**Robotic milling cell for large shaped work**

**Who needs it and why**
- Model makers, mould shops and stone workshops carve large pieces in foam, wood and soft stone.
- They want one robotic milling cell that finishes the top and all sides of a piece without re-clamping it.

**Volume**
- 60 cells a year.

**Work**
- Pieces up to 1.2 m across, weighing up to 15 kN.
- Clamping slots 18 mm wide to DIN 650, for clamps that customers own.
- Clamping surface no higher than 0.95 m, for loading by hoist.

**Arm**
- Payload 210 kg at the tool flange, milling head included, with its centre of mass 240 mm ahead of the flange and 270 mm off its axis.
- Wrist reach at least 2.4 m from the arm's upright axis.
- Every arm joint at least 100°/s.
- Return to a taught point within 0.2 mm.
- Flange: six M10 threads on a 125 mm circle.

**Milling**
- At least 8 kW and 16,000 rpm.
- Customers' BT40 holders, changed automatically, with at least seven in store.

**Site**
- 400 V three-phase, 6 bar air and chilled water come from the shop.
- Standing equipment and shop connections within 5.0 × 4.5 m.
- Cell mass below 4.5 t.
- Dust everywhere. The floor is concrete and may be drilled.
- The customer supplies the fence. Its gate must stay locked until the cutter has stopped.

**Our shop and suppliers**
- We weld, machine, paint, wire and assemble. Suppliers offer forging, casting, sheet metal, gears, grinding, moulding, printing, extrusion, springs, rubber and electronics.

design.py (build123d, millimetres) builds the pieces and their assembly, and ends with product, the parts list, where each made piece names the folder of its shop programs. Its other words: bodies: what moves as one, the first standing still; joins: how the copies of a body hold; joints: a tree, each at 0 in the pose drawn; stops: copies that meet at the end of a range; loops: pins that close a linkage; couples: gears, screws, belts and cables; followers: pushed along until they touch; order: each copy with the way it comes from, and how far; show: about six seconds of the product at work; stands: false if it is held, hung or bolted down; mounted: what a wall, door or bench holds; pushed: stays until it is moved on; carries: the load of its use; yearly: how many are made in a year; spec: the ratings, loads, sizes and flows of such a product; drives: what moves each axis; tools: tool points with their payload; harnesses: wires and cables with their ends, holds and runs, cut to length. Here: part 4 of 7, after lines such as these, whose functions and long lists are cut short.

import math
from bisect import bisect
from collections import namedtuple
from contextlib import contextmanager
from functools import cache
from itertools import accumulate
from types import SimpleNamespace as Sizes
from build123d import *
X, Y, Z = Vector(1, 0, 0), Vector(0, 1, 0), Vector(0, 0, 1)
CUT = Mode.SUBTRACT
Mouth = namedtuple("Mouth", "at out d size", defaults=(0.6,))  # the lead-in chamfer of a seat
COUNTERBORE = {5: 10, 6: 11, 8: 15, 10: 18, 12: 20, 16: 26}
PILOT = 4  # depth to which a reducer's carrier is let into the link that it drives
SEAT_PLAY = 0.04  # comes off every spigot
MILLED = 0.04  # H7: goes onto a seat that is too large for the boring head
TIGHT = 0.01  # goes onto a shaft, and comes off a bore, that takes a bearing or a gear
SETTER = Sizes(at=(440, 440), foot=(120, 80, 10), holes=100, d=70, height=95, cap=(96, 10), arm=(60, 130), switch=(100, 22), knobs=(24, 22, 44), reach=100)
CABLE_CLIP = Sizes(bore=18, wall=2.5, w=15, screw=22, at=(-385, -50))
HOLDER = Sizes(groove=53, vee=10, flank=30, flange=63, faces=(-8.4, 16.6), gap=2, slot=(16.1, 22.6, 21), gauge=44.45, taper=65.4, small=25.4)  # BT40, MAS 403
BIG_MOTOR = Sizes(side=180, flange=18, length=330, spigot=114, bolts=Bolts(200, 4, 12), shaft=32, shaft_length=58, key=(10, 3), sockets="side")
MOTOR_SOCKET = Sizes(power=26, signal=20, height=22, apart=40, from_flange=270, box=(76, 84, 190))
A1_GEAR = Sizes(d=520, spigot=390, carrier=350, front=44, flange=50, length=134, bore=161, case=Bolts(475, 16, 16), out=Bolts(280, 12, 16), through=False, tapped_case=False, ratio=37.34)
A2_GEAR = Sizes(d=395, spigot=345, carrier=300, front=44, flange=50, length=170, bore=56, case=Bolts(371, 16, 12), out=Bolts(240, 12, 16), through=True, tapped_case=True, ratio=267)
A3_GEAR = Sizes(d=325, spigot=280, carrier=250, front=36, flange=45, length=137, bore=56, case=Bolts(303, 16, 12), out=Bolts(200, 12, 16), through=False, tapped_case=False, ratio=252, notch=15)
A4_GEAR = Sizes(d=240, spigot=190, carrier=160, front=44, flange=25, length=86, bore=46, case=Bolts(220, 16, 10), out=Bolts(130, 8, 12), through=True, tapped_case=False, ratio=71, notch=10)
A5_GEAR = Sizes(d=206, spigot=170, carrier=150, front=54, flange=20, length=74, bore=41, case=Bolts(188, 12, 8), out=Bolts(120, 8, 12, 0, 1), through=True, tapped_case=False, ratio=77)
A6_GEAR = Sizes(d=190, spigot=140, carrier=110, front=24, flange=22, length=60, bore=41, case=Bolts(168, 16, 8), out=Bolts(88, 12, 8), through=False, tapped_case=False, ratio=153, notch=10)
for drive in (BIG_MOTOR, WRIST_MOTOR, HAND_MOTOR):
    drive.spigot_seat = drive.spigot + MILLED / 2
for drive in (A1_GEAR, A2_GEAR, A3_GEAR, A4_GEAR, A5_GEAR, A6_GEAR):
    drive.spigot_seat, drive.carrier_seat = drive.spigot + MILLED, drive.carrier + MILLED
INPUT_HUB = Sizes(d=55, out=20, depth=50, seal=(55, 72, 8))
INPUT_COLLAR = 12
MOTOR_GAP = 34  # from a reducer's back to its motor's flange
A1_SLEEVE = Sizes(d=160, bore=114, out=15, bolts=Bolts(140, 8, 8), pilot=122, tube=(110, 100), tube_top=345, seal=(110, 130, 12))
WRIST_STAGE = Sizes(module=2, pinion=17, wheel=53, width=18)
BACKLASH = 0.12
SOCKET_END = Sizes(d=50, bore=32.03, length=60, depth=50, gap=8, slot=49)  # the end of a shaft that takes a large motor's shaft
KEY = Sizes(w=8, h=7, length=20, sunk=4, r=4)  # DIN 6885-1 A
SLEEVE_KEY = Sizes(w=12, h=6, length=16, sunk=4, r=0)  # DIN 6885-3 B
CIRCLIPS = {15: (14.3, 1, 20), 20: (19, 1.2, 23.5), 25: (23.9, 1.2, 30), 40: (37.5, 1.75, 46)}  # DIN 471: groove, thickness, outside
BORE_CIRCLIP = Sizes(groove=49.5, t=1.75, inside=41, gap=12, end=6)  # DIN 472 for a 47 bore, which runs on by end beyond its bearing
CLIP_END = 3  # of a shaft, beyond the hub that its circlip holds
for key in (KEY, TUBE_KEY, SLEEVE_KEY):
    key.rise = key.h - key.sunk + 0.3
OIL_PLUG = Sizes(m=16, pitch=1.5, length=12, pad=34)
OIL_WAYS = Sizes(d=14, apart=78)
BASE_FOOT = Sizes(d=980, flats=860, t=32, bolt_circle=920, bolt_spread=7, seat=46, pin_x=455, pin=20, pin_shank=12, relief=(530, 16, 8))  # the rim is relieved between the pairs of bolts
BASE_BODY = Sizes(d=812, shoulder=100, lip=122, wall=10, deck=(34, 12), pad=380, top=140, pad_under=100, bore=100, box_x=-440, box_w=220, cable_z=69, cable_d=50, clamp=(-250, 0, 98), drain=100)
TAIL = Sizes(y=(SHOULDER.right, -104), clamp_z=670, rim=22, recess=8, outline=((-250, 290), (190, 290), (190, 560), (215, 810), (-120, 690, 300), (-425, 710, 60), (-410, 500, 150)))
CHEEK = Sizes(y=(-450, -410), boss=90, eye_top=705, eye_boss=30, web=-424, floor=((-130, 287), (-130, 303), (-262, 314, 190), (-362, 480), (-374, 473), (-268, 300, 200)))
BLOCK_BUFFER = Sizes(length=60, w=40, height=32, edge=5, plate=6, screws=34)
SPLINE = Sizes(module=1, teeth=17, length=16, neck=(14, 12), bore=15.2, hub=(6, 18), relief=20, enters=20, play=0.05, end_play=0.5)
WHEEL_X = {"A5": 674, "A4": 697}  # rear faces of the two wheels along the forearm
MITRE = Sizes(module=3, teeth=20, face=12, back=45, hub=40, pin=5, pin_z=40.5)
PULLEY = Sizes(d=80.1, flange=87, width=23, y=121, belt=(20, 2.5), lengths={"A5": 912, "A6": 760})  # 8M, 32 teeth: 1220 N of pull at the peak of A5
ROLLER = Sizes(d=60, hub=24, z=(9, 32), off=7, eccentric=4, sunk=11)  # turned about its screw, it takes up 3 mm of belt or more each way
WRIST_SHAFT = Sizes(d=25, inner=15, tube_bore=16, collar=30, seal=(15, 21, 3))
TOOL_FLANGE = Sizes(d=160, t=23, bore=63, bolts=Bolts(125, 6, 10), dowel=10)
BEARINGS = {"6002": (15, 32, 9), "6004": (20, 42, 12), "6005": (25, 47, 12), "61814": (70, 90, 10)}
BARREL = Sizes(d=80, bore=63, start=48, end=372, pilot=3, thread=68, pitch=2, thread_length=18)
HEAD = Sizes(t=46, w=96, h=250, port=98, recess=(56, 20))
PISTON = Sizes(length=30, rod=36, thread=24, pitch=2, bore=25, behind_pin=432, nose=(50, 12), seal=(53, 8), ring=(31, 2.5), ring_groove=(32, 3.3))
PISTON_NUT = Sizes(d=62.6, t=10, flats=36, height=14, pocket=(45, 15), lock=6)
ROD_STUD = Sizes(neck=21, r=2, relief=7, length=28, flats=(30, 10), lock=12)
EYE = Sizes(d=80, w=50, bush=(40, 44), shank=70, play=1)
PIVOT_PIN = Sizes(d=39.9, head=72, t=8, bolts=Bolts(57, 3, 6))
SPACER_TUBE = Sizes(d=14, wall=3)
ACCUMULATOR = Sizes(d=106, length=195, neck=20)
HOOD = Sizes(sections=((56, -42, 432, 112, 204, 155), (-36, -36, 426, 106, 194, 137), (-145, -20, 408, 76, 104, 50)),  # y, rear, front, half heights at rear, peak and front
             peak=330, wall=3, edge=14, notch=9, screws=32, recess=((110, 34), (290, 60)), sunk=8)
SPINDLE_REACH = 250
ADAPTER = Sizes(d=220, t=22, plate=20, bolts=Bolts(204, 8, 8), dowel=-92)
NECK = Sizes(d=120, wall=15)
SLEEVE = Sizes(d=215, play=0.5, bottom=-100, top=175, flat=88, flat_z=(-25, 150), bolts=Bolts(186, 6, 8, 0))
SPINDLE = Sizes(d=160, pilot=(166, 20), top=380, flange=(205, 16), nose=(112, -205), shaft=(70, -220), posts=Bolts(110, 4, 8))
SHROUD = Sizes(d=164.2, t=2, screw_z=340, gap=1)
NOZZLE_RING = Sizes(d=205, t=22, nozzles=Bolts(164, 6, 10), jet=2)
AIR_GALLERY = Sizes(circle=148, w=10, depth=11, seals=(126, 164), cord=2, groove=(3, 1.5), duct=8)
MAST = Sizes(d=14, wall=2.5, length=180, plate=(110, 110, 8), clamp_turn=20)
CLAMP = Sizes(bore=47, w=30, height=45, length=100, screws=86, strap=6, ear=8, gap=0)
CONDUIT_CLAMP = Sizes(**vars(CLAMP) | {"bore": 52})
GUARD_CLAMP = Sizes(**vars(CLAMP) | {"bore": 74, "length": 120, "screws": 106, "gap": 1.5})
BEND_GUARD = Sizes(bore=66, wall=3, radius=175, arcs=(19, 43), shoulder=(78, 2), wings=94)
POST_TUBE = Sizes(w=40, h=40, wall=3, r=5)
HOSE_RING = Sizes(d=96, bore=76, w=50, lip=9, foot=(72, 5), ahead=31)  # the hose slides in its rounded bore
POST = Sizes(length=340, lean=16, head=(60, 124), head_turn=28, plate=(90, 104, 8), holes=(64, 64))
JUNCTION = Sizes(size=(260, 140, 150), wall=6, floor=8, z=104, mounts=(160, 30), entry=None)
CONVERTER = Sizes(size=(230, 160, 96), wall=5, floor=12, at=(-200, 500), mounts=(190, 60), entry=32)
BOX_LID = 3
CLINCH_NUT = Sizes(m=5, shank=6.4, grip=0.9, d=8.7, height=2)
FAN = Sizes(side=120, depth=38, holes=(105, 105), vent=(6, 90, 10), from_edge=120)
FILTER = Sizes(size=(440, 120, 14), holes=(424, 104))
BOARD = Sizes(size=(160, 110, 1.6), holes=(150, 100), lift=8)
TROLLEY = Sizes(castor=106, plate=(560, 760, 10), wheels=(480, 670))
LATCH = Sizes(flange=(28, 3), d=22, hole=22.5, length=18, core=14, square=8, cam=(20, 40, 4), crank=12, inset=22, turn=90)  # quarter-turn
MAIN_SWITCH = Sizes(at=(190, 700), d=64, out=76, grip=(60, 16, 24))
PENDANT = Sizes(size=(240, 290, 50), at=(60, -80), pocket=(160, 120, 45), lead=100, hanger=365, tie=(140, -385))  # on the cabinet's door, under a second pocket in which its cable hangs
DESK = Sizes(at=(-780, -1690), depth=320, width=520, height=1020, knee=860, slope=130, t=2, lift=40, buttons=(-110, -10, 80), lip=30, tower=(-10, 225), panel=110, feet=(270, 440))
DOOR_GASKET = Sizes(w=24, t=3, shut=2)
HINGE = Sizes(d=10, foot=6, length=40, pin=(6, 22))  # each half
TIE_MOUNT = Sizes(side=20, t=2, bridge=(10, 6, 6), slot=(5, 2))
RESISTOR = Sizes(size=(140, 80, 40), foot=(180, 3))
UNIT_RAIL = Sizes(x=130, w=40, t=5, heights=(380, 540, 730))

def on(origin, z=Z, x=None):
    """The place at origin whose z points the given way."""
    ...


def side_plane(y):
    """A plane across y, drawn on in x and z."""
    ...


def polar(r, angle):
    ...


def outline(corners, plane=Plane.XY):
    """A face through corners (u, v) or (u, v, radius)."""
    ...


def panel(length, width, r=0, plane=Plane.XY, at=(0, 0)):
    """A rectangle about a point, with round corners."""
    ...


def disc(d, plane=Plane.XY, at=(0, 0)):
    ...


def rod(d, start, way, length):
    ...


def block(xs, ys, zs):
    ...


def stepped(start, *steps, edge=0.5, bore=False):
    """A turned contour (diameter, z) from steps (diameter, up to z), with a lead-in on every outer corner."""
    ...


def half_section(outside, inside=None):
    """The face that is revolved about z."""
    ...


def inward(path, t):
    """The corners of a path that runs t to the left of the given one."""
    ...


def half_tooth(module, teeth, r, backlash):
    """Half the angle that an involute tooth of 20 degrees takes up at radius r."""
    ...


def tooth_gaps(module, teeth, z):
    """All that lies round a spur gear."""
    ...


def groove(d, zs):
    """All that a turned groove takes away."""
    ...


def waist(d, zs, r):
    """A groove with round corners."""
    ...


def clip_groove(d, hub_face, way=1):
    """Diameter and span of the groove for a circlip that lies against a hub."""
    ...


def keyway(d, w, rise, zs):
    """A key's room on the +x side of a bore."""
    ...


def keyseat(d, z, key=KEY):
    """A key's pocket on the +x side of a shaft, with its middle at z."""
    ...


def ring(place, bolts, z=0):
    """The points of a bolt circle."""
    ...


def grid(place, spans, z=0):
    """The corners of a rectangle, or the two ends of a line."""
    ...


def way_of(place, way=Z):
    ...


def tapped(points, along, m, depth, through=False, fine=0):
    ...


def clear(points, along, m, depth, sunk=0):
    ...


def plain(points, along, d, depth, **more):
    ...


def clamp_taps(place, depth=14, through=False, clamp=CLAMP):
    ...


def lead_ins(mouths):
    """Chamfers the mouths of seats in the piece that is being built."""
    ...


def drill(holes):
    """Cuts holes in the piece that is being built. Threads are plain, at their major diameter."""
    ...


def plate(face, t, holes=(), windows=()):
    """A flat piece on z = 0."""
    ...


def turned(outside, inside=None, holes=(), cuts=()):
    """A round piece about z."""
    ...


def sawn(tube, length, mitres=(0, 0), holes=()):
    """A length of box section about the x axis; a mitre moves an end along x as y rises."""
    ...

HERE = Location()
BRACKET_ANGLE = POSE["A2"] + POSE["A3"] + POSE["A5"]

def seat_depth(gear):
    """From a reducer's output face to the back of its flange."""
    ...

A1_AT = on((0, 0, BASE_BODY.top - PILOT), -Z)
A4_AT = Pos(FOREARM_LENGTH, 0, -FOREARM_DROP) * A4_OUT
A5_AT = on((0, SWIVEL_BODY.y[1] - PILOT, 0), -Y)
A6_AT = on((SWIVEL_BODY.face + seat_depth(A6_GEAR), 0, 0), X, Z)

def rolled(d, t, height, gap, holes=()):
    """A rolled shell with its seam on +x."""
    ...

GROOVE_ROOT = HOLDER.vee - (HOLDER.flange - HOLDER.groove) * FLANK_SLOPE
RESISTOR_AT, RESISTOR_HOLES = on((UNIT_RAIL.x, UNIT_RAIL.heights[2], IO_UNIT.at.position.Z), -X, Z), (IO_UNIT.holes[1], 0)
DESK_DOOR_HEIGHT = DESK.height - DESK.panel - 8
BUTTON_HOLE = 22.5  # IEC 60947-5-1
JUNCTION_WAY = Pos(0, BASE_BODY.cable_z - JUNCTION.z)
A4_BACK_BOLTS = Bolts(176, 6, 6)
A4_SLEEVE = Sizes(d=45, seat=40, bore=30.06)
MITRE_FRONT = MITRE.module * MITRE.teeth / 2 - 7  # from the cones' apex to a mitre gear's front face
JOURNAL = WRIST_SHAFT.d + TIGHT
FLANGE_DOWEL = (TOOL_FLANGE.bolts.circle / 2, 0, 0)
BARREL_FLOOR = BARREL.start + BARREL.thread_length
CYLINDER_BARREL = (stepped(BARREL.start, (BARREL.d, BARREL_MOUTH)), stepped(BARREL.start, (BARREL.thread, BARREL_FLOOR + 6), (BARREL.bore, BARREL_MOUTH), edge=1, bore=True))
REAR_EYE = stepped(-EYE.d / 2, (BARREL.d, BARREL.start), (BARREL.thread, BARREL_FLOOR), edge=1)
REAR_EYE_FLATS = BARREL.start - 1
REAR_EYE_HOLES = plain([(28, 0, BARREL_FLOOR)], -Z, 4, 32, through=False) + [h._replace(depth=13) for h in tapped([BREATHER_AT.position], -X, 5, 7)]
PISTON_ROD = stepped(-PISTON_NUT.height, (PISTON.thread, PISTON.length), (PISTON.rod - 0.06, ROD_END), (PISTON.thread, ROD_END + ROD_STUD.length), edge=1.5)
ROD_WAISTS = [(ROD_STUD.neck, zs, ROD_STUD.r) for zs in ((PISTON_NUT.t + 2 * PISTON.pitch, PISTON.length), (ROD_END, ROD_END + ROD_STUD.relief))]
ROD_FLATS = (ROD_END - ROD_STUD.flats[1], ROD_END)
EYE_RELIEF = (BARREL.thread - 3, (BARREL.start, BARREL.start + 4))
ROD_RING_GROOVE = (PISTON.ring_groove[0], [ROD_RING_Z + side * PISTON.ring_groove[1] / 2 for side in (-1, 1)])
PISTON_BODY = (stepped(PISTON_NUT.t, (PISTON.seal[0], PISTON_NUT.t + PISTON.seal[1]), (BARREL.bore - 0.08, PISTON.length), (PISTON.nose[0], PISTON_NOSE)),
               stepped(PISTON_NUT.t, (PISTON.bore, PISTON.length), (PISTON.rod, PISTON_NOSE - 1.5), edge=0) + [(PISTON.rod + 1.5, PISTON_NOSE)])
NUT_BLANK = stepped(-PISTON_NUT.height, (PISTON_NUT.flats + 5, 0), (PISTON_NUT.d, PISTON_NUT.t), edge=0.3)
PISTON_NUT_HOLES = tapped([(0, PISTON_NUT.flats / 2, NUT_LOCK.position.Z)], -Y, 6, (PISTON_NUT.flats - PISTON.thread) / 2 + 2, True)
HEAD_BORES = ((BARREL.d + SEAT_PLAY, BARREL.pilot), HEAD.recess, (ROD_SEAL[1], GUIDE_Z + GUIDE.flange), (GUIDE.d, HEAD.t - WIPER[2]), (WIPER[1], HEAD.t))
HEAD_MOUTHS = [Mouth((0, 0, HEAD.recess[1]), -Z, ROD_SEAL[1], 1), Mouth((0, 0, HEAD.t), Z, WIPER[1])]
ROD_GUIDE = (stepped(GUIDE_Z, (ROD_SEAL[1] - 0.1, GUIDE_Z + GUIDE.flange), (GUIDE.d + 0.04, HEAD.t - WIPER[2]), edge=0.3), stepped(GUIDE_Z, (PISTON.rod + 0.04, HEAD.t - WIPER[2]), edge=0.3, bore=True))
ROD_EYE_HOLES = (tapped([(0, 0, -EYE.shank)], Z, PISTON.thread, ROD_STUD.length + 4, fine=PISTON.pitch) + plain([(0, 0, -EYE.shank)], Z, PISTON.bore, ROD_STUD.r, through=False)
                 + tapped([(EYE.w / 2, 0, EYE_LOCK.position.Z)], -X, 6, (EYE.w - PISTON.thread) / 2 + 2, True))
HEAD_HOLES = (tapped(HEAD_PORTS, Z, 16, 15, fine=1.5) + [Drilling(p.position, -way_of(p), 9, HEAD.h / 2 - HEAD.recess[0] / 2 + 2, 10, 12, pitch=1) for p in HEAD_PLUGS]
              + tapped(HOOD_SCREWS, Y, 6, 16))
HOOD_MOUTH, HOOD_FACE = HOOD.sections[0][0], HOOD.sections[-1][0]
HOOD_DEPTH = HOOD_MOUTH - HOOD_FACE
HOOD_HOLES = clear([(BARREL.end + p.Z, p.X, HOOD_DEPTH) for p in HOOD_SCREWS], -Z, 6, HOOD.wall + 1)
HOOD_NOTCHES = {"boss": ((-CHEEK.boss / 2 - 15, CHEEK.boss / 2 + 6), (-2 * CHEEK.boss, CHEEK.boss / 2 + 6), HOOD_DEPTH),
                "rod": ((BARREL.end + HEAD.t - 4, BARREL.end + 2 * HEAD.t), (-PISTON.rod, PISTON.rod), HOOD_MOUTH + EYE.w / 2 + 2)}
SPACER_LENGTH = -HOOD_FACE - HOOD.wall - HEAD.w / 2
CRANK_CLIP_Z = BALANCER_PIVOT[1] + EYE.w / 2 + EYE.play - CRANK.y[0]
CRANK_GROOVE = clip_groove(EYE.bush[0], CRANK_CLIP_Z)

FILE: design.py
PIN_LENGTH = {"rear": TAIL.y[1] - CHEEK.y[0], "crank": CRANK_CLIP_Z + 2 * CLIP_END}
PIVOT_PINS = {name: (stepped(-PIVOT_PIN.t, (PIVOT_PIN.head, 0), (PIVOT_PIN.d, length), edge=1), None, clear(ring(HERE, PIVOT_PIN.bolts, -PIVOT_PIN.t), Z, 6, PIVOT_PIN.t)) for name, length in PIN_LENGTH.items()}


def make_barrel():
    return turned(*CYLINDER_BARREL)


def make_rear_eye():
    flats = [block((-BARREL.d, BARREL.d), (side * EYE.w / 2, side * BARREL.d), (-EYE.d, REAR_EYE_FLATS)) for side in (-1, 1)]
    return turned(REAR_EYE, holes=REAR_EYE_HOLES, cuts=[groove(*EYE_RELIEF), *flats, rod(EYE.bush[1], (0, -EYE.w, 0), Y, 2 * EYE.w), rod(PISTON_NUT.pocket[0], (0, 0, BARREL_FLOOR), -Z, PISTON_NUT.pocket[1])])


def make_cylinder_head():
    with BuildPart() as part:
        extrude(panel(HEAD.h, HEAD.w, 20), HEAD.t)
        revolve(half_section(stepped(0, *HEAD_BORES, edge=0)), Axis.Z, mode=CUT)
        lead_ins(HEAD_MOUTHS)
        drill(HEAD_HOLES)
    return part.part


def make_rod_guide():
    return turned(*ROD_GUIDE)


def make_piston():
    return turned(*PISTON_BODY)


def make_piston_nut():
    with BuildPart() as part:
        add(turned(NUT_BLANK, stepped(-PISTON_NUT.height, (PISTON.thread, PISTON_NUT.t), edge=0)))
        extrude((disc(PISTON_NUT.d) - hexagon(PISTON_NUT.flats)).face(), PISTON_NUT.height, dir=-Z, mode=CUT)
        drill(PISTON_NUT_HOLES)
    return part.part


def make_piston_rod():
    flats = [block((side * ROD_STUD.flats[0] / 2, side * PISTON.rod), (-PISTON.rod, PISTON.rod), ROD_FLATS) for side in (-1, 1)]
    return turned(PISTON_ROD, cuts=[*(waist(*sizes) for sizes in ROD_WAISTS), groove(*ROD_RING_GROOVE), *flats])


def make_rod_eye():
    with BuildPart() as part:
        with BuildSketch(Plane.XZ) as sketch:
            Circle(EYE.d / 2)
            Rectangle(EYE.w, EYE.shank, align=(Align.CENTER, Align.MAX))
            fillet([v for v in sketch.vertices() if -EYE.d / 2 < v.Y < -1], 20)
            Circle(EYE.bush[1] / 2, mode=CUT)
        extrude(amount=EYE.w / 2, both=True)
        drill(ROD_EYE_HOLES)
    return part.part


def make_rear_pin():
    return turned(*PIVOT_PINS["rear"])


def make_crank_pin():
    return turned(*PIVOT_PINS["crank"], cuts=[groove(*CRANK_GROOVE)])

def hood_form(inset=0):
    """The hood's outside, or with inset its inside; open at z = 0."""
    sections = []
    for y, rear, front, low, high, nose in HOOD.sections:
        half = [(rear, -low, 24), (HOOD.peak, -high, 60), (front, -nose, 30)]
        corners = half + [(u, -v, r) for u, v, r in reversed(half)]
        step, drop = {HOOD_MOUTH: (inset, 0), HOOD_FACE: (1.1 * inset, 0)}.get(y, (inset, inset / 3))  # keeps the leaning walls even
        inner = inward([corners[-1], *corners, corners[0]], step)[1:-1]
        sections.append(outline([(p.X, p.Y, corner[2] - step) for p, corner in zip(inner, corners)], Plane.XY.offset(HOOD_MOUTH - y - drop)))
    with BuildPart() as part:
        loft(sections, ruled=True)
        if inset:
            split(bisect_by=Plane.XY.offset(HOOD_DEPTH - inset), keep=Keep.BOTTOM)
        fillet(part.edges().group_by(Axis.Z)[-1], HOOD.edge - inset)
        with BuildSketch(Plane.XY.offset(HOOD_DEPTH - HOOD.sunk - inset)):
            add(outline([(x, side * half, 10) for side in (-1, 1) for x, half in HOOD.recess[::-side]]))
            if inset:
                offset(amount=inset * math.tan(math.radians(45 / 2)))
        extrude(amount=HOOD.sunk + 1, taper=-45, mode=CUT)
    return part.part


def make_hood():
    with BuildPart() as part:
        add(hood_form())
        add(hood_form(HOOD.wall), mode=CUT)
        for xs, ys, depth in HOOD_NOTCHES.values():
            extrude(panel(xs[1] - xs[0], ys[1] - ys[0], HOOD.notch, at=(sum(xs) / 2, sum(ys) / 2)), depth, mode=CUT)
        drill(HOOD_HOLES)
    return part.part


def make_hood_spacer():
    return sleeve(SPACER_TUBE.d - 2 * SPACER_TUBE.wall, SPACER_TUBE.d, SPACER_LENGTH)


# ================================================================ spindle bracket
ADAPTER_DISC = (stepped(-6, (TOOL_FLANGE.bore - SEAT_PLAY, 0), (ADAPTER.d, ADAPTER.t), edge=1), stepped(-6, (40, ADAPTER.t), bore=True),
                clear(ring(HERE, TOOL_FLANGE.bolts, ADAPTER.t), -Z, 10, ADAPTER.t, 11) + clear(ring(HERE, ADAPTER.bolts, ADAPTER.t), -Z, 8, ADAPTER.t)
                + plain([Vector(FLANGE_DOWEL) + Z * ADAPTER.t], -Z, TOOL_FLANGE.dowel + 0.02, ADAPTER.t, ream=True) + plain([(ADAPTER.dowel, 0, ADAPTER.t)], -Z, TOOL_FLANGE.dowel, ADAPTER.t, ream=True))
BRACKET_FLANGE = (stepped(-5, (40 - SEAT_PLAY, 0), (ADAPTER.d, ADAPTER.plate), edge=1), stepped(-5, (24, ADAPTER.plate), edge=0),
                  tapped(ring(HERE, ADAPTER.bolts), Z, 8, ADAPTER.plate, True) + plain([(ADAPTER.dowel, 0, 0)], Z, TOOL_FLANGE.dowel + 0.02, ADAPTER.plate, ream=True))
NECK_LENGTH = SPINDLE_REACH - ADAPTER.t - ADAPTER.plate - SLEEVE.flat / math.cos(math.radians(BRACKET_ANGLE))
SPINDLE_SLEEVE = (stepped(SLEEVE.bottom, (SLEEVE.d, SLEEVE.top), edge=2), stepped(SLEEVE.bottom, (SPINDLE.d + SLEEVE.play, SLEEVE.top), edge=1, bore=True), tapped(ring(HERE, SLEEVE.bolts, SLEEVE.bottom), Z, 8, 22))
SLEEVE_SEAT = Mouth((0, 0, SLEEVE.bottom), -Z, SPINDLE.pilot[0] + MILLED)  # bored after welding
RING_TOP = SLEEVE.bottom - SPINDLE.flange[1]
SKIRT_SCREWS = [on(p.normalized() * NOZZLE_RING.d / 2 - Z * NOZZLE_RING.t / 2, p.normalized()) for p in ring(HERE, NOZZLE_RING.nozzles)]  # for a dust skirt
NOZZLE_PLATE = (stepped(-NOZZLE_RING.t, (NOZZLE_RING.d, 0), edge=1), stepped(-NOZZLE_RING.t, (SPINDLE.nose[0] + 0.2, 0), bore=True),
                clear(ring(HERE, SLEEVE.bolts, -NOZZLE_RING.t), Z, 8, NOZZLE_RING.t) + tapped(ring(HERE, NOZZLE_RING.nozzles, -NOZZLE_RING.t), Z, 10, 11)
                + [h for place in SKIRT_SCREWS for h in tapped([place.position], -way_of(place), 5, 10)])
AIR_GROOVES = [(AIR_GALLERY.circle, AIR_GALLERY.w, AIR_GALLERY.depth), *((bore + AIR_GALLERY.cord, *AIR_GALLERY.groove) for bore in AIR_GALLERY.seals)]
SHROUD_WAYS = [Vector(*polar(1, angle)) for angle in (60, 180, 300)]
SHROUD_HOLES = [h for out in SHROUD_WAYS for h in clear([out * SHROUD.d / 2 + Z * (SHROUD.screw_z - SLEEVE.top)], -out, 5, 2 * SHROUD.t)]
MAST_POST = (stepped(0, (MAST.d, MAST.length), edge=0.3), stepped(0, (MAST.d - 2 * MAST.wall, MAST.length), edge=0))
MAST_CLAMP = Pos(0, 0, MAST.plate[2]) * Rot(0, 0, MAST.clamp_turn)
MAST_PLATE_HOLES = clear(ring(HERE, SPINDLE.posts, MAST.plate[2]), -Z, 8, MAST.plate[2]) + clamp_taps(MAST_CLAMP, MAST.plate[2], True)


def make_adapter():
    return turned(*ADAPTER_DISC)


def make_bracket_flange():
    return turned(*BRACKET_FLANGE)


def make_bracket_neck():
    with BuildPart() as part:
        with BuildSketch():
            Circle(NECK.d / 2)
            Circle(NECK.d / 2 - NECK.wall, mode=CUT)
        extrude(amount=NECK_LENGTH + NECK.d)
        split(bisect_by=Plane(Pos(0, 0, NECK_LENGTH) * Rot(0, BRACKET_ANGLE, 0)), keep=Keep.BOTTOM)
    return part.part


def make_spindle_sleeve():
    with BuildPart() as part:
        add(turned(*SPINDLE_SLEEVE, cuts=[block((-SLEEVE.d, -SLEEVE.flat), (-SLEEVE.d, SLEEVE.d), SLEEVE.flat_z), rod(SLEEVE_SEAT.d, SLEEVE_SEAT.at, Z, SPINDLE.pilot[1] + 1)]))
        lead_ins([SLEEVE_SEAT])
    return part.part


def make_spindle_shroud():
    return rolled(SHROUD.d, SHROUD.t, SPINDLE.top - SLEEVE.top, SHROUD.gap, SHROUD_HOLES)


def make_nozzle_ring():
    return turned(*NOZZLE_PLATE, cuts=[Pos(0, 0, -depth) * sleeve(circle - w, circle + w, depth) for circle, w, depth in AIR_GROOVES])


def make_mast_post():
    """A steel tube that one long screw clamps between mast plate and spindle; at 15 kN its foot bears 35 N m before it lifts."""
    return turned(*MAST_POST)


def make_mast_plate():
    return plate(panel(*MAST.plate[:2], 12), MAST.plate[2], MAST_PLATE_HOLES)


# ================================================================ hose clamps and post: the hose runs along x
HOSE_POST = (POST_TUBE, POST.length, (POST.lean, 0))
POST_FOOT_HOLES = clear(grid(HERE, POST.holes, POST.plate[2]), -Z, 8, POST.plate[2])
POST_HEAD_HOLES = clamp_taps(Pos(0, 0, POST.plate[2]), POST.plate[2], True, GUARD_CLAMP)
CLAMP_PAD_HOLES = clamp_taps(Pos(0, 0, POST.plate[2]), POST.plate[2], True)
RING_FOOT_HOLES = clear(grid(HERE, (0, CLAMP.screws), HOSE_RING.foot[1]), -Z, 6, HOSE_RING.foot[1])


def clamp_holes(clamp, t):
    return clear(grid(HERE, (0, clamp.screws), t), -Z, 6, t)


def clamp_saddle(c):
    with BuildPart() as part:
        with BuildSketch(Plane.YZ):
            Rectangle(c.length, c.height - c.gap, align=(Align.CENTER, Align.MIN))
            with Locations((0, c.height)):
                Circle(c.bore / 2, mode=CUT)
        extrude(amount=c.w / 2, both=True)
        drill(clamp_holes(c, c.height - c.gap))
    return part.part


def clamp_cap(c):
    with BuildPart() as part:
        with BuildSketch(Plane.YZ) as sketch:
            Circle(c.bore / 2 + c.strap)
            Rectangle(c.length, c.ear, align=(Align.CENTER, Align.MIN))
            with Locations((0, c.gap)):
                Rectangle(c.length, c.length, align=(Align.CENTER, Align.MAX), mode=CUT)
            fillet([v for v in sketch.vertices() if abs(v.Y - c.ear) < 0.01 and abs(v.X) < c.screws / 2], 5.5)
            Circle(c.bore / 2, mode=CUT)
        extrude(amount=c.w / 2, both=True)
        drill(clamp_holes(c, c.ear))
    return part.part


def make_clamp_saddle():
    return clamp_saddle(CLAMP)


def make_clamp_cap():
    return clamp_cap(CLAMP)


def make_conduit_saddle():
    return clamp_saddle(CONDUIT_CLAMP)


def make_conduit_cap():
    return clamp_cap(CONDUIT_CLAMP)


def make_guard_saddle():
    return clamp_saddle(GUARD_CLAMP)


def make_guard_cap():
    return clamp_cap(GUARD_CLAMP)


def along_guard(angle):
    return Pos(0, 0, -BEND_GUARD.radius) * Rot(0, angle, 0) * Pos(0, 0, BEND_GUARD.radius)


def make_bend_guard():
    """A curved tube with rounded mouths, and a straight seat between two shoulders for its clamp, which pinches two wings."""
    g, half = BEND_GUARD, GUARD_CLAMP.w / 2 + 0.2
    mouth, axis = Plane(along_guard(-g.arcs[0]) * on((0, 0, 0), X)), Axis((0, 0, -g.radius), Y)
    d, t = g.shoulder
    with BuildPart() as part:
        revolve(disc(g.bore + 2 * g.wall, mouth), axis, sum(g.arcs))
        revolve(on((0, 0, 0), X) * half_section(stepped(-half - t, (d, -half), (GUARD_CLAMP.bore, half), (d, half + t), edge=0)), Axis.X)
        extrude(panel(2 * (half + t), g.wings, 3), GUARD_CLAMP.gap, both=True)
        revolve(disc(g.bore, mouth), axis, sum(g.arcs), mode=CUT)
        fillet([edge for edge in part.edges().filter_by(GeomType.CIRCLE) if abs(edge.radius - g.bore / 2) < 0.01], g.wall - 0.5)
    return part.part


RING_OUTSIDE = stepped(-HOSE_RING.w / 2, (HOSE_RING.d, HOSE_RING.w / 2))


def make_hose_ring():
    r = HOSE_RING
    with BuildPart() as part:
        revolve(outline([(r.bore / 2, -r.w / 2, r.lip), *((d / 2, z) for d, z in RING_OUTSIDE), (r.bore / 2, r.w / 2, r.lip)], Plane.XZ), Axis.Z)
    return part.part


def make_ring_foot():
    length, t = HOSE_RING.foot
    return plate(panel(length, POST.plate[1], 8, at=(length / 2 - 12, 0)), t, RING_FOOT_HOLES)


def make_hose_post():
    return sawn(*HOSE_POST)


def make_post_foot():
    return plate(panel(POST.plate[0], POST.plate[0], 8), POST.plate[2], POST_FOOT_HOLES, [disc(10)])


def make_post_head():
    return plate(panel(*POST.head, 8), POST.plate[2], POST_HEAD_HOLES)


def make_clamp_pad():
    return plate(panel(POST_TUBE.w + 12, POST.plate[1], 8), POST.plate[2], CLAMP_PAD_HOLES)


# ================================================================ junction box and converter box: floor on z = 0
def lid_screws(box, z):
    return grid(HERE, (box.size[0] - 18, box.size[1] - 18), z)


def box_casting(box, stock=0):
    length, width, height = box.size
    lean = math.tan(math.radians(1))
    with BuildPart() as part:
        loft([panel(length - 2 * lean * (height - z), width - 2 * lean * (height - z), 9, Plane.XY.offset(z)) for z in (0, height + stock)], ruled=True)
        rooms = []
        for z in (box.floor, height + stock):
            a, b = (side / 2 - box.wall - lean * (height - z) for side in (length, width))
            quarter = [(a, b - 20, 6), (a - 20, b, 6)]
            half = quarter + [(-x, y, r) for x, y, r in reversed(quarter)]
            rooms.append(outline(half + [(-x, -y, r) for x, y, r in half], Plane.XY.offset(z)))
        loft(rooms, ruled=True, mode=CUT)
    return part.part


MOTOR_INLET = Sizes(at=(0, -25), window=(76, 46), flange=(110, 60, 4), holes=(96, 44), height=24)  # heavy-duty housing
DATA_INLET = Sizes(at=(85, -25), d=20, flange=(34, 34, 3), holes=(25, 25), height=20)  # M17
EARTH_AT = (-85, -25, BOX_LID)
JUNCTION_HOLES = (tapped(lid_screws(JUNCTION, JUNCTION.size[2]), -Z, 5, 12) + clear(grid(JUNCTION_WAY, JUNCTION.mounts), Z, 8, JUNCTION.floor)
                  + plain([JUNCTION_WAY.position], Z, BASE_BODY.cable_d, JUNCTION.floor))
JUNCTION_LID_HOLES = (clear(lid_screws(JUNCTION, BOX_LID), -Z, 5, BOX_LID) + clear([EARTH_AT], -Z, 8, BOX_LID)
                      + [h for inlet in (MOTOR_INLET, DATA_INLET) for h in tapped(grid(Pos(*inlet.at), inlet.holes, BOX_LID), -Z, 3, BOX_LID, True)])
CONVERTER_ENTRY = on((0, CONVERTER.size[1] / 2, CONVERTER.size[2] - 32), Y)
CONVERTER_HOLES = (tapped(lid_screws(CONVERTER, CONVERTER.size[2]), -Z, 5, 12) + clear(grid(HERE, CONVERTER.mounts), Z, 6, CONVERTER.floor)
                   + tapped(grid(HERE, BOARD.holes), Z, 3, CONVERTER.floor, True) + plain([CONVERTER_ENTRY.position], -Y, CONVERTER.entry + 0.5, 2 * CONVERTER.wall))
CONVERTER_LID_HOLES = clear(lid_screws(CONVERTER, BOX_LID), -Z, 5, BOX_LID)


def make_junction_box():
    with BuildPart() as part:
        add(box_casting(JUNCTION))
        drill(JUNCTION_HOLES)
    return part.part


def make_junction_lid():
    return plate(panel(*JUNCTION.size[:2], 9), BOX_LID, JUNCTION_LID_HOLES, [panel(*MOTOR_INLET.window, 2, at=MOTOR_INLET.at), disc(DATA_INLET.d + 0.5, at=DATA_INLET.at)])


def make_converter_box():
    with BuildPart() as part:
        add(box_casting(CONVERTER))
        drill(CONVERTER_HOLES)
    return part.part


def make_converter_lid():
    return plate(panel(*CONVERTER.size[:2], 9), BOX_LID, CONVERTER_LID_HOLES)


def make_resolver_board():
    return plate(panel(*BOARD.size[:2]), BOARD.size[2], plain(grid(HERE, BOARD.holes), Z, 3.2, BOARD.size[2]))


# ================================================================ bought: motors and reducers
def motor_sockets(motor):
    """The mouths of the power and resolver sockets."""
    s = MOTOR_SOCKET
    if motor.sockets == "box":
        return [on((motor.side / 2 + s.box[0] / 2, side * s.apart / 2, -motor.flange - s.box[2] - s.height), -Z) for side in (-1, 1)]
    if motor.sockets == "rear":
        return [on((0, side * s.apart / 2, -motor.length - s.height), -Z) for side in (-1, 1)]
    return [on((motor.side / 2 + s.height, side * s.apart / 2, -s.from_flange), X) for side in (-1, 1)]


def motor_stator(motor):
    half, s = motor.side / 2 - 2, MOTOR_SOCKET
    corner = min((motor.bolts.circle / 2 - motor.bolts.m) * math.sqrt(2) - half, 0.6 * half)

    def octagon(z, inset):
        a, b = half - inset, corner - 0.4 * inset
        return outline([(a, -b, 6), (a, b, 6), (b, a, 6), (-b, a, 6), (-a, b, 6), (-a, -b, 6), (-b, -a, 6), (b, -a, 6)], Plane.XY.offset(z))

    with BuildPart() as part:
        extrude(panel(motor.side, motor.side, motor.side / 10), -motor.flange)
        extrude(octagon(0, 2), -motor.length)
        chamfer(part.edges().group_by(Axis.Z)[0], 3)
        extrude(octagon(-2 * motor.flange, 0), -0.42 * motor.length)  # lamination stack
        extrude(octagon(14 - motor.length, 0), 0.3 * motor.length)  # brake and resolver housing
        if motor.sockets == "box":
            extrude(panel(s.box[0] + 12, s.box[1], 8, Plane.XY.offset(-motor.flange), (motor.side / 2 + s.box[0] / 2 - 6, 0)), -s.box[2])
        revolve(half_section(stepped(-1, (motor.spigot - SEAT_PLAY, 4))), Axis.Z)
        for mouth, d in zip(motor_sockets(motor), (s.power, s.signal)):
            extrude(disc(d, Plane(mouth)), -s.height - 4)
        revolve(half_section(rotor_contour(motor, 0.05)), Axis.Z, mode=CUT)
        drill(clear(ring(HERE, motor.bolts), -Z, motor.bolts.m, motor.flange))
    return part.part


def rotor_contour(motor, play=0):
    journal = motor.shaft + 3 + play
    return stepped(30 - motor.length - play, (journal, -0.55 * motor.length - play), (0.5 * motor.side + 20 * play, play - 2 * motor.flange), (journal, 4), (motor.shaft + TIGHT, motor.shaft_length))


def centre_hole(motor):
    """DIN 332 DS."""
    return tapped([(0, 0, motor.shaft_length)], -Z, *((12, 28) if motor.shaft == BIG_MOTOR.shaft else (6, 16)))


def motor_rotor(motor):
    with BuildPart() as part:
        revolve(half_section(rotor_contour(motor)), Axis.Z)
        if motor.key:
            w, rise = motor.key
            extrude(panel(w, motor.shaft_length - 14, w / 2, Plane.YZ, (0, motor.shaft_length / 2 + 4)), motor.shaft / 2 + rise)
        else:
            extrude(tooth_gaps(SPLINE.module, SPLINE.teeth, motor.shaft_length), SPLINE.enters, dir=-Z, mode=CUT)
        drill(centre_hole(motor))
    return part.part


def carrier_contour(gear, play=0):
    d = gear.carrier - SEAT_PLAY + 2 * play
    return stepped(-gear.length, (d, -0.7 * gear.length - play), (d + 8, play - 0.3 * gear.length), (d, 0), edge=0 if play else 0.8)


def case_holes(gear):
    points = ring(HERE, gear.case, -seat_depth(gear))
    holes = tapped(points, Z, gear.case.m, gear.flange, True) if gear.tapped_case else clear(points, Z, gear.case.m, gear.flange)
    return holes + (tapped(ring(HERE, A4_BACK_BOLTS, -gear.length), Z, 6, 16) if gear is A4_GEAR else [])


def carrier_holes(gear):
    if gear.through:
        return clear(ring(HERE, gear.out, -gear.length), Z, gear.out.m, gear.length, gear.out.m + 2)
    return tapped(ring(HERE, gear.out), -Z, gear.out.m, 2.2 * gear.out.m)


def reducer_case(gear):
    spigot = gear.spigot - SEAT_PLAY
    steps = [(spigot, -seat_depth(gear))] * (gear.length > seat_depth(gear)) + [(gear.d, -gear.front), (spigot, -PILOT - 3)]
    with BuildPart() as part:
        add(turned(stepped(-gear.length, *steps, edge=1), holes=case_holes(gear), cuts=[Solid.revolve(half_section(carrier_contour(gear, 0.04)), 360, Axis.Z)]))
        if gear in (A3_GEAR, A4_GEAR, A6_GEAR):  # the screw heads lie in notches of the flange
            seat = COUNTERBORE[gear.case.m]
            with BuildSketch(Plane.XY.offset(-gear.front)):
                with PolarLocations((gear.case.circle + seat) / 2, gear.case.count, 360 * gear.case.phase / gear.case.count):
                    SlotCenterToCenter(seat, seat)
            extrude(amount=-gear.notch, mode=CUT)
    return part.part


def reducer_carrier(gear):
    with BuildPart() as part:
        if gear is A1_GEAR:  # with the tube that shields the cables from the centre gear
            revolve(half_section(carrier_contour(gear), stepped(-gear.length, (gear.bore - 0.9, -gear.length / 2 - INPUT_COLLAR), (gear.bore + 8, -gear.length / 2), (A1_SLEEVE.tube[1], 0), edge=0)), Axis.Z)
            top = A1_AT.position.Z - A1_SLEEVE.tube_top
            revolve(half_section(stepped(top, (A1_SLEEVE.tube[0], -1), edge=1), stepped(top, (A1_SLEEVE.tube[1], -1), edge=2, bore=True)), Axis.Z)
            extrude(disc(OIL_PLUG.length, at=(BASE_BODY.drain, 0)), -gear.length, mode=CUT)  # oil way
        else:
            revolve(half_section(carrier_contour(gear)), Axis.Z)
            floats = 0.2 * (gear in (A2_GEAR, A3_GEAR))  # their input gear rides on the motor's shaft
            extrude(disc(gear.bore - 0.9 + floats, Plane.XY.offset(-gear.length)), INPUT_HUB.depth + 0.05, mode=CUT)
            if gear is A3_GEAR:
                extrude([disc(OIL_WAYS.d, at=(p.X, p.Y)) for p in grid(HERE, (OIL_WAYS.apart, 0))], -gear.length, mode=CUT)
            if gear is A4_GEAR:
                extrude(disc(WRIST_SHAFT.collar + 4), -gear.length, mode=CUT)
            if gear in (A4_GEAR, A5_GEAR, A6_GEAR):
                extrude(disc(gear.bore + 8, Plane.XY.offset(INPUT_HUB.depth + 0.05 - gear.length)), -INPUT_COLLAR, mode=CUT)
        drill(carrier_holes(gear))
    return part.part


# A reducer's input has z = 0 on the reducer's back, and z pointing away from it.
def input_hub():
    zs = (MOTOR_GAP - BIG_MOTOR.shaft_length - 0.6, INPUT_HUB.out)
    return turned(stepped(-INPUT_HUB.depth, (INPUT_HUB.d, INPUT_HUB.out), edge=1), cuts=[rod(SOCKET_END.bore, (0, 0, zs[0]), Z, zs[1] - zs[0]), keyway(BIG_MOTOR.shaft, BIG_MOTOR.key[0], BIG_MOTOR.key[1] + 0.3, zs)])


A1_SLEEVE_HOLES = tapped(ring(HERE, A1_SLEEVE.bolts, A1_SLEEVE.out), -Z, 8, 18)
A4_WHEEL_Z = A4_AT.position.X - A4_GEAR.length - WHEEL_X["A4"] - WRIST_STAGE.width
A5_PULLEY_Z = PULLEY.y - A5_AT.position.Y - A5_GEAR.length
A6_APEX_Z = A6_AT.position.X - A6_GEAR.length


def a1_input():
    s = A1_SLEEVE
    return turned(stepped(-A1_GEAR.length / 2 + 0.05, (s.d + 8, INPUT_COLLAR - A1_GEAR.length / 2 - 0.05), (s.d, s.out), (s.pilot - SEAT_PLAY, s.out + 10)), stepped(-A1_GEAR.length / 2 + 0.05, (s.bore, s.out + 10), edge=0), A1_SLEEVE_HOLES)


def a4_input():
    end = A4_WHEEL_Z + WRIST_STAGE.width
    return turned(stepped(-INPUT_HUB.depth, (A4_SLEEVE.d + 8, INPUT_COLLAR - INPUT_HUB.depth - 0.1), (A4_SLEEVE.d, A4_WHEEL_Z), (A4_SLEEVE.seat + TIGHT, end + CLIP_END + 1)),
                  stepped(-INPUT_HUB.depth, (A4_SLEEVE.bore, end + CLIP_END + 1), edge=0), cuts=[keyseat(A4_SLEEVE.seat, end - WRIST_STAGE.width / 2, SLEEVE_KEY), groove(*clip_groove(A4_SLEEVE.seat, end))])


def keyed_input(gear, shoulder, length):
    return turned(stepped(-INPUT_HUB.depth, (gear.bore + 7, INPUT_COLLAR - INPUT_HUB.depth - 0.1), (gear.bore - 1, 0), (WRIST_SHAFT.collar + 4, shoulder), (JOURNAL, shoulder + length + CLIP_END)),
                  cuts=[keyseat(WRIST_SHAFT.d, shoulder + length / 2), groove(*clip_groove(WRIST_SHAFT.d, shoulder + length))])


def mitre_gear(bore, key=None):
    """A Zerol bevel gear of 45 degrees, with its cones' apex at the origin and a tooth on +x."""
    m, pitch = MITRE.module, MITRE.module * MITRE.teeth / 2
    cone, virtual = pitch * math.sqrt(2), MITRE.teeth * math.sqrt(2)
    toe = 1 - MITRE.face / cone

    def spot(height, across=0):
        return Vector(pitch + height / math.sqrt(2), across, pitch - height / math.sqrt(2))

    flank = [(h * m, cone * half_tooth(m, virtual, cone + h * m, 3 * BACKLASH)) for h in (-1.5, -0.6, 0, 0.5, 1)]
    heel = [spot(h, w) for h, w in flank] + [spot(h, -w) for h, w in reversed(flank)]
    tooth = Solid.make_loft([Wire.make_polygon(heel), Wire.make_polygon([p * toe for p in heel])], True)
    root, back = spot(-1.25 * m), spot(-2.5 * m)
    with BuildPart() as part:
        revolve(outline([(bore / 2, MITRE_FRONT), (root.X * toe - 1, MITRE_FRONT), (root.X * toe, root.Z * toe), (root.X * 1.01, root.Z * 1.01), (back.X, back.Z + 0.5),
                         (MITRE.hub / 2, back.Z + 0.5), (MITRE.hub / 2, MITRE.back), (bore / 2, MITRE.back)], Plane.XZ), Axis.Z)
        with PolarLocations(0, MITRE.teeth):
            add(tooth)
        add(keyway(bore, key.w, key.rise, (0, MITRE.back)) if key else rod(MITRE.pin, (-MITRE.hub, 0, MITRE.pin_z), X, 2 * MITRE.hub), mode=CUT)
    return part.part


def pulley():
    rim = (PULLEY.width - PULLEY.belt[0] - 1) / 2
    return turned(stepped(0, (PULLEY.flange, rim), (PULLEY.d, PULLEY.width), edge=0), stepped(0, (WRIST_SHAFT.d - TIGHT, PULLEY.width), bore=True),
                  cuts=[keyway(WRIST_SHAFT.d, KEY.w, KEY.rise, (0, PULLEY.width))])


def belt(span):
    """Round two pulleys, with one strand pressed in by the roller."""
    apart = (PULLEY.d + ROLLER.d) / 2 + PULLEY.belt[1]
    dip = math.asin(apart / math.hypot(span / 2, ROLLER.off)) - math.atan2(ROLLER.off, span / 2)

    def loop(r):
        high, low = ((r - x * math.sin(dip)) / math.cos(dip) for x in (-r, span / 2))
        return outline([(-r, -r, r), (span + r, -r, r), (span + r, high, r), (span / 2, low, apart - r), (-r, high, r)])

    with BuildPart() as part:
        extrude(loop(PULLEY.d / 2 + PULLEY.belt[1]), PULLEY.belt[0] / 2, both=True)
        extrude(loop(PULLEY.d / 2), PULLEY.belt[0] / 2, both=True, mode=CUT)
    return part.part


def tension_roller():
    with BuildPart() as part:
        add(Pos(ROLLER.eccentric, 0) * turned(stepped(0, (ROLLER.hub, ROLLER.z[0]), (ROLLER.d, ROLLER.z[1]))))
        drill(clear([(0, 0, ROLLER.z[1])], -Z, 8, ROLLER.z[1], ROLLER.sunk))
    return part.part


# ================================================================ bought: standard parts
def sleeve(bore, d, width):
    return turned(stepped(0, (d, width), edge=0), stepped(0, (bore, width), edge=0))


def bearing_ring(size, inner):
    bore, d, width = BEARINGS[size]
    between = bore + 0.32 * (d - bore)
    play = 0 if inner else 0.1
    race = stepped(0, (between + play, width / 3 - play), (between + 3 + play, 2 * width / 3 + play), (between + play, width), edge=0)
    return turned(race, stepped(0, (bore, width), edge=0)) if inner else turned(stepped(0, (d, width), edge=0), race)


def circlip(d):
    floor, t, outside = CIRCLIPS[d]
    with BuildPart() as part:
        add(sleeve(floor, outside, t))
        add(block((-outside, 0), (-1, 1), (0, t)), mode=CUT)
    return part.part


def bore_circlip():
    c = BORE_CIRCLIP
    with BuildPart() as part:
        add(sleeve(c.inside, c.groove, c.t))
        add(block((-c.groove, 0), (-c.gap / 2, c.gap / 2), (0, c.t)), mode=CUT)
    return part.part


def o_ring(bore, cord):
    with BuildPart() as part:
        Torus((bore + cord) / 2, cord / 2)
    return part.part


def hexagon(flats, z=0):
    return outline([polar(flats / math.sqrt(3), 60 * k) for k in range(6)], Plane.XY.offset(z))


HEAD_D = {3: 5.5, 4: 7, 5: 8.5, 6: 10, 8: 13, 10: 16, 12: 18, 16: 24, 20: 30}
SOCKET_FLATS = {3: 2.5, 4: 3, 5: 4, 6: 5, 8: 6, 10: 8, 12: 10, 16: 14, 20: 17}


def cap_screw(m, length):
    with BuildPart() as part:
        revolve(half_section([(m, -length), (m, 0), (HEAD_D[m], 0), (HEAD_D[m], 0.9 * m), (HEAD_D[m] - 0.2 * m, m)]), Axis.Z)
        extrude(hexagon(SOCKET_FLATS[m], m), -0.55 * m, mode=CUT)
    return part.part


def hex_head(flats, height, contour=None, bore=0):
    with BuildPart() as part:
        extrude(hexagon(flats), height)
        if contour:
            revolve(half_section(contour), Axis.Z)
        if bore:
            extrude(disc(bore), height, mode=CUT)
    return part.part


def screw_plug(m, length):
    return turned(stepped(-length, (m, 0), (m + 6, 4)), cuts=[Solid.extrude(hexagon(m / 2, 4), Z * -7)])


def parallel_key(key):
    with BuildPart() as part:
        extrude(panel(key.w, key.length, key.r, Plane.YZ.offset(-key.sunk)), key.h)
    return part.part


def eye_bolt():
    with BuildPart() as part:
        revolve(half_section([(12, -20.5), (12, 0), (30, 0), (30, 4), (16, 10)]), Axis.Z)
        with Locations((0, 0, 28)):
            Torus(21, 6, rotation=(90, 0, 0))
    return part.part


def block_buffer():
    b = BLOCK_BUFFER
    with BuildPart() as part:
        extrude(panel(b.length, b.w, b.edge + 1), b.height)
        fillet(part.edges().group_by(Axis.Z)[-1], b.edge)
        drill(clear(grid(HERE, (b.screws, 0), b.height), -Z, 6, b.height, b.height - b.plate))
    return part.part


def castor():
    wheel, trail = 76, 26
    hub = Vector(trail, 0, wheel / 2 - TROLLEY.castor)
    with BuildPart() as part:
        revolve(half_section(stepped(-22, (56, -8), (44, 0), (10, 16), edge=0)), Axis.Z)
        for side in (-1, 1):
            extrude(outline([(-20, -16), (20, -16), (trail + 14, hub.Z - 12, 8), (trail - 12, hub.Z - 12, 8)], side_plane(side * 16)), 3, dir=Y * side)
        add([rod(wheel, hub - Y * 14, Y, 28), rod(14, hub - Y * 23, Y, 46)])
    return part.part


def accumulator():
    a = ACCUMULATOR
    with BuildPart() as part:
        revolve(outline([(0, -12), (8, -12), (8, 0), (16, 0), (16, a.neck), (a.d / 2, a.neck, 36), (a.d / 2, a.length - 8, 42), (10, a.length - 8), (10, a.length), (0, a.length)], Plane.XZ), Axis.Z)
    return part.part


def locating_pin(relieved):
    d = BASE_FOOT.pin
    flats = [Solid.extrude(outline([(side * 2, -d / 2), (side * d, -d / 2), (side * d, d / 2), (side * 2, d / 2), (side * 7, 0)]), Z * 25) for side in (-1, 1)]
    return turned(stepped(-18, (BASE_FOOT.pin_shank + 0.02, 0), (d, 25), edge=1), cuts=flats if relieved else ())


def cable_clip():
    c = CABLE_CLIP
    centre = (0, c.bore / 2 + c.wall)
    with BuildPart() as part:
        extrude([disc(c.bore + 2 * c.wall, Plane.YZ, centre), panel(c.screw + 12, c.wall, 0, Plane.YZ, (-c.screw / 2 - 2, c.wall / 2))], c.w / 2, both=True)
        extrude(disc(c.bore, Plane.YZ, centre), c.w / 2, both=True, mode=CUT)
        drill(clear([(0, -c.screw, 0)], Z, 6, c.wall))
    return part.part


def tie_mount():
    """The wires lie along x on its bridge."""
    m = TIE_MOUNT
    with BuildPart() as part:
        extrude(panel(m.side, m.side, 2), m.t)
        extrude(panel(*m.bridge[:2]), m.bridge[2])
        extrude(panel(m.slot[0], m.side, 0, Plane.XY.offset(m.t)), m.slot[1], mode=CUT)
    return part.part


def cable_gland(gland):
    with BuildPart() as part:
        add(hex_head(gland.m + 4, 5, stepped(-12, (gland.m, 8), (gland.m + 4, 24), edge=1.5)))
        extrude(disc(gland.cable), 24, both=True, mode=CUT)
    return part.part


# ================================================================ bought: spindle, tools and controls
SPINDLE_TAPS = tapped(ring(HERE, SPINDLE.posts, SPINDLE.top), -Z, 8, 15) + [h for out in SHROUD_WAYS for h in tapped([out * SPINDLE.d / 2 + Z * SHROUD.screw_z], -out, 5, 10)]
SPINDLE_PORTS = {"power": (0, 0, 26), "signal": (-55, -14, 15), "release": (50, -8, 14), "blast": (65, 25, 18), "water in": (0, 55, 18), "water out": (0, -55, 18), "encoder": (-55, 14, 15)}  # x, y, diameter
SPINDLE_PORT_HEIGHT = 20


def spindle_shaft_contour(play=0):
    return stepped(SPINDLE.shaft[1], (SPINDLE.shaft[0] + play, -play), (90 + play, 170 + play), (50 + play, 290 + play), edge=0)


def spindle_housing():
    s = SPINDLE
    with BuildPart() as part:
        revolve(half_section(stepped(s.nose[1], (s.nose[0], RING_TOP), (s.flange[0], SLEEVE.bottom), (s.pilot[0] - SEAT_PLAY, SLEEVE.bottom + s.pilot[1]), (s.d - SEAT_PLAY, s.top), edge=1)), Axis.Z)
        revolve(half_section(spindle_shaft_contour(0.06)), Axis.Z, mode=CUT)
        for x, y, d in SPINDLE_PORTS.values():
            extrude(disc(d, Plane.XY.offset(s.top), (x, y)), SPINDLE_PORT_HEIGHT)
        drill(SPINDLE_TAPS + clear(ring(HERE, SLEEVE.bolts, RING_TOP), Z, 8, s.flange[1])
              + plain([(*SPINDLE_PORTS["blast"][:2], RING_TOP)], Z, AIR_GALLERY.duct, s.top + SPINDLE_PORT_HEIGHT - RING_TOP))
    return part.part


def spindle_shaft():
    nose = SPINDLE.shaft[1]
    taper = [(HOLDER.gauge, nose), (HOLDER.small, nose + HOLDER.taper), (HOLDER.small, nose + HOLDER.taper + 38)]
    with BuildPart() as part:
        add(turned(spindle_shaft_contour(), cuts=[Solid.revolve(half_section(taper), 360, Axis.Z)]))
        with PolarLocations(0, 2):  # drive keys
            add(block((HOLDER.slot[1] + 0.4, SPINDLE.shaft[0] / 2 - 2), (0.1 - HOLDER.slot[0] / 2, HOLDER.slot[0] / 2 - 0.1), (nose - 8, nose)))
    return part.part


NOZZLE_LENGTH = 93


def nozzle():
    beads = [spot for k in range(4) for spot in ((11, 10 + 15 * k), (17, 19 + 15 * k), (16, 24 + 15 * k))]
    with BuildPart() as part:
        add(hex_head(15, 8, [(10, -9), (10, 0), (11, 0), *beads, (11, 71), (5, NOZZLE_LENGTH)]))
        revolve(half_section([(6, -9), (6, 71), (NOZZLE_RING.jet, NOZZLE_LENGTH)]), Axis.Z, mode=CUT)
    return part.part


CUTTER = Sizes(d=12, nose=-75, tip=-150)


def tool_holder():
    """z = 0 is the middle of the gripper groove."""
    h, (low, high), (slot, floor, length) = HOLDER, HOLDER.faces, HOLDER.slot
    tail = high + h.gap + h.taper
    cutter = [(5, CUTTER.tip), (10, CUTTER.tip + 2), (CUTTER.d, CUTTER.tip + 6), (CUTTER.d, CUTTER.nose)]
    chuck = [(36, CUTTER.nose), (50, CUTTER.nose + 6), (50, CUTTER.nose + 24), (40, CUTTER.nose + 24), (40, low)]
    flange = [(h.flange, low), (h.flange, -h.vee / 2), (h.groove, -GROOVE_ROOT / 2), (h.groove, GROOVE_ROOT / 2), (h.flange, h.vee / 2), (h.flange, high)]
    shank = [(h.gauge, high), (h.gauge, high + h.gap), (h.small, tail), (23, tail), (23, tail + 6), (10, tail + 7), (10, tail + 26), (15, tail + 29), (13, tail + 35)]
    slots = [Solid.extrude(panel(slot, 2 * length, slot / 2, side_plane(side * floor), (0, high)), Y * side * slot) for side in (-1, 1)]
    return turned(cutter + chuck + flange + shank, cuts=slots)


SETTER_HOLES = clear(grid(HERE, (SETTER.holes, 0), SETTER.foot[2]), -Z, 6, SETTER.foot[2])

def tool_setter():
    s = SETTER
    under = Plane.XY.offset(s.height - s.cap[1])
    with BuildPart() as part:
        extrude(panel(*s.foot[:2], 6), s.foot[2])
        revolve(half_section(stepped(0, (s.d, under.origin.Z), (s.cap[0], s.height))), Axis.Z)
        extrude(panel(*s.arm, 8, under, (0, s.arm[1] / 2)), s.cap[1])
        extrude(panel(s.arm[0] - 10, s.switch[0], 6, under, (0, s.switch[0] / 2)), -s.switch[1])
        for y in (-s.knobs[2] / 2, s.knobs[2] / 2, s.reach):  # two levelling knobs and the touch pad
            add(Pos(0, y, s.height - 1) * turned(stepped(0, (s.knobs[0], s.knobs[1] + 1), edge=1)))
        drill(SETTER_HOLES)
    return part.part


def push_button(head):
    """A 22 mm panel unit with its contact block; z = 0 is the panel's face."""
    return turned(stepped(-48, (BUTTON_HOLE - 0.3, 0), *head, edge=0))


TOWER = Sizes(pole=190, foot=70, tier=55, d=56, cap=12)


def inlet(spec):
    with BuildPart() as part:
        extrude(panel(*spec.flange[:2], 3), spec.flange[2])
        extrude(Pos(0, 0, -BOX_LID - 8) * (disc(spec.d) if spec is DATA_INLET else panel(spec.window[0] - 1, spec.window[1] - 1, 3)), spec.height + BOX_LID + 8)
        drill(clear(grid(HERE, spec.holes), Z, 3, spec.flange[2]))
    return part.part


FAN_TAPS = tapped(grid(HERE, FAN.holes), -Z, 4, 14)


def fan():
    with BuildPart() as part:
        extrude(panel(FAN.side, FAN.side, 7), -FAN.depth)
        extrude(disc(FAN.side - 4), -FAN.depth, mode=CUT)
        extrude(disc(FAN.side / 3, Plane.XY.offset(-4)), 4 - FAN.depth)
        with PolarLocations(0, 4):
            add(block((0, FAN.side / 2), (-3, 3), (-FAN.depth, 4 - FAN.depth)))
        drill(FAN_TAPS)
    return part.part


FILTER_TAPS = tapped(grid(HERE, FILTER.holes), -Z, 4, FILTER.size[2], True)


def air_filter():
    with BuildPart() as part:
        extrude(panel(*FILTER.size[:2], 6), -FILTER.size[2])
        extrude(panel(FILTER.holes[0] - 12, FILTER.holes[1] - 12, 3), -3, mode=CUT)
        drill(FILTER_TAPS)
    return part.part


def door_gasket():
    g, width = DOOR_GASKET, DESK.width - 4 * DESK.t
    return plate(panel(width, DESK_DOOR_HEIGHT), g.t, windows=[panel(width - 2 * g.w, DESK_DOOR_HEIGHT - 2 * g.w)])


def hinge_half(pin):
    """Its flat, which is welded, lies toward -x; the two halves meet at z = 0."""
    h, r = HINGE, HINGE.d / 2
    with BuildPart() as part:
        extrude(outline([(-h.foot, -r), (r, -r, r), (r, r, r), (-h.foot, r)]), h.length, dir=-Z if pin else Z)
        if pin:
            revolve(half_section(stepped(-1, (h.pin[0] - 0.1, h.pin[1]))), Axis.Z)
        else:
            extrude(disc(h.pin[0]), h.pin[1] + 2, mode=CUT)
    return part.part


LATCH_TAP = tapped([(0, 0, 0.2 - LATCH.length - LATCH.cam[2])], Z, 5, 14)


def latch_housing():
    """Its flange bears on the door at z = 0."""
    return turned(stepped(-LATCH.length, (LATCH.d, 0), LATCH.flange), stepped(-LATCH.length, (LATCH.core, LATCH.flange[1]), edge=0))


def latch_insert():
    """A square key turns it from outside; its other square carries the cam."""
    with BuildPart() as part:
        add(rod(LATCH.core - 0.1, (0, 0, -LATCH.length), Z, LATCH.length - 3))
        extrude(panel(LATCH.square, LATCH.square, 1, Plane.XY.offset(LATCH.flange[1])), LATCH_TAP[0].at.Z - LATCH.flange[1], dir=Z)
        drill(LATCH_TAP)
    return part.part


def latch_cam():
    """Its hub lies on z = 0, and its cranked tongue points to -x."""
    (w, reach, t), crank = LATCH.cam, LATCH.crank
    knee = -LATCH.inset + t + 3
    with BuildPart() as part:
        extrude(outline([(w / 2, 0), (w / 2, t), (knee, t, 1), (knee, crank + t, t + 1), (-reach, crank + t, 2), (-reach, crank), (knee - t, crank, 1), (knee - t, 0, t + 1)], Plane.XZ), w / 2, both=True)
        extrude(panel(LATCH.square + 0.1, LATCH.square + 0.1, 1), t, dir=Z, mode=CUT)
        for side in (-1, 1):  # lead-ins, by which it rides up behind the frame
            extrude(outline([(side * w / 2, crank + t - 1.5), (side * w / 2, crank + t), (side * w / 5, crank + t)], Plane.YZ), reach, dir=-X, mode=CUT)
    return part.part


def braking_resistor():
    with BuildPart() as part:
        extrude(panel(*RESISTOR.size[:2], 2), RESISTOR.size[2])
        extrude(panel(RESISTOR.foot[0], UNIT_RAIL.w, 4), RESISTOR.foot[1])
        drill(clear(grid(HERE, RESISTOR_HOLES), Z, 5, RESISTOR.foot[1]))
    return part.part


def main_switch():
    with BuildPart() as part:
        revolve(half_section(stepped(0, (MAIN_SWITCH.d, MAIN_SWITCH.out), edge=2)), Axis.Z)
        extrude(panel(*MAIN_SWITCH.grip[:2], 6, Plane.XY.offset(MAIN_SWITCH.out)), MAIN_SWITCH.grip[2])
        extrude(disc(8, Plane.XZ, (MAIN_SWITCH.d / 4, MAIN_SWITCH.out + MAIN_SWITCH.grip[2] / 2)), MAIN_SWITCH.d, both=True, mode=CUT)  # for a padlock
    return part.part


def pendant():
    """It stands on y = 0, with its screen toward z."""
    width, height, t = PENDANT.size
    with BuildPart() as part:
        extrude(panel(width, height, 12, at=(0, height / 2)), t)
        extrude(panel(0.6 * width, 0.6 * height, 4, Plane.XY.offset(t), (0, 0.48 * height)), -2, mode=CUT)
        for d, x in ((32, width / 3), (20, 0)):  # stop button and mode key
            extrude(disc(d, Plane.XY.offset(t), (x, 0.89 * height)), 0.7 * d)
    return part.part


def clinch_nut():
    n = CLINCH_NUT
    return turned(stepped(-n.grip, (n.shank, 0), (n.d, n.height), edge=0), stepped(-n.grip, (n.m, n.height), edge=0))


SOCKET_RISE = 12
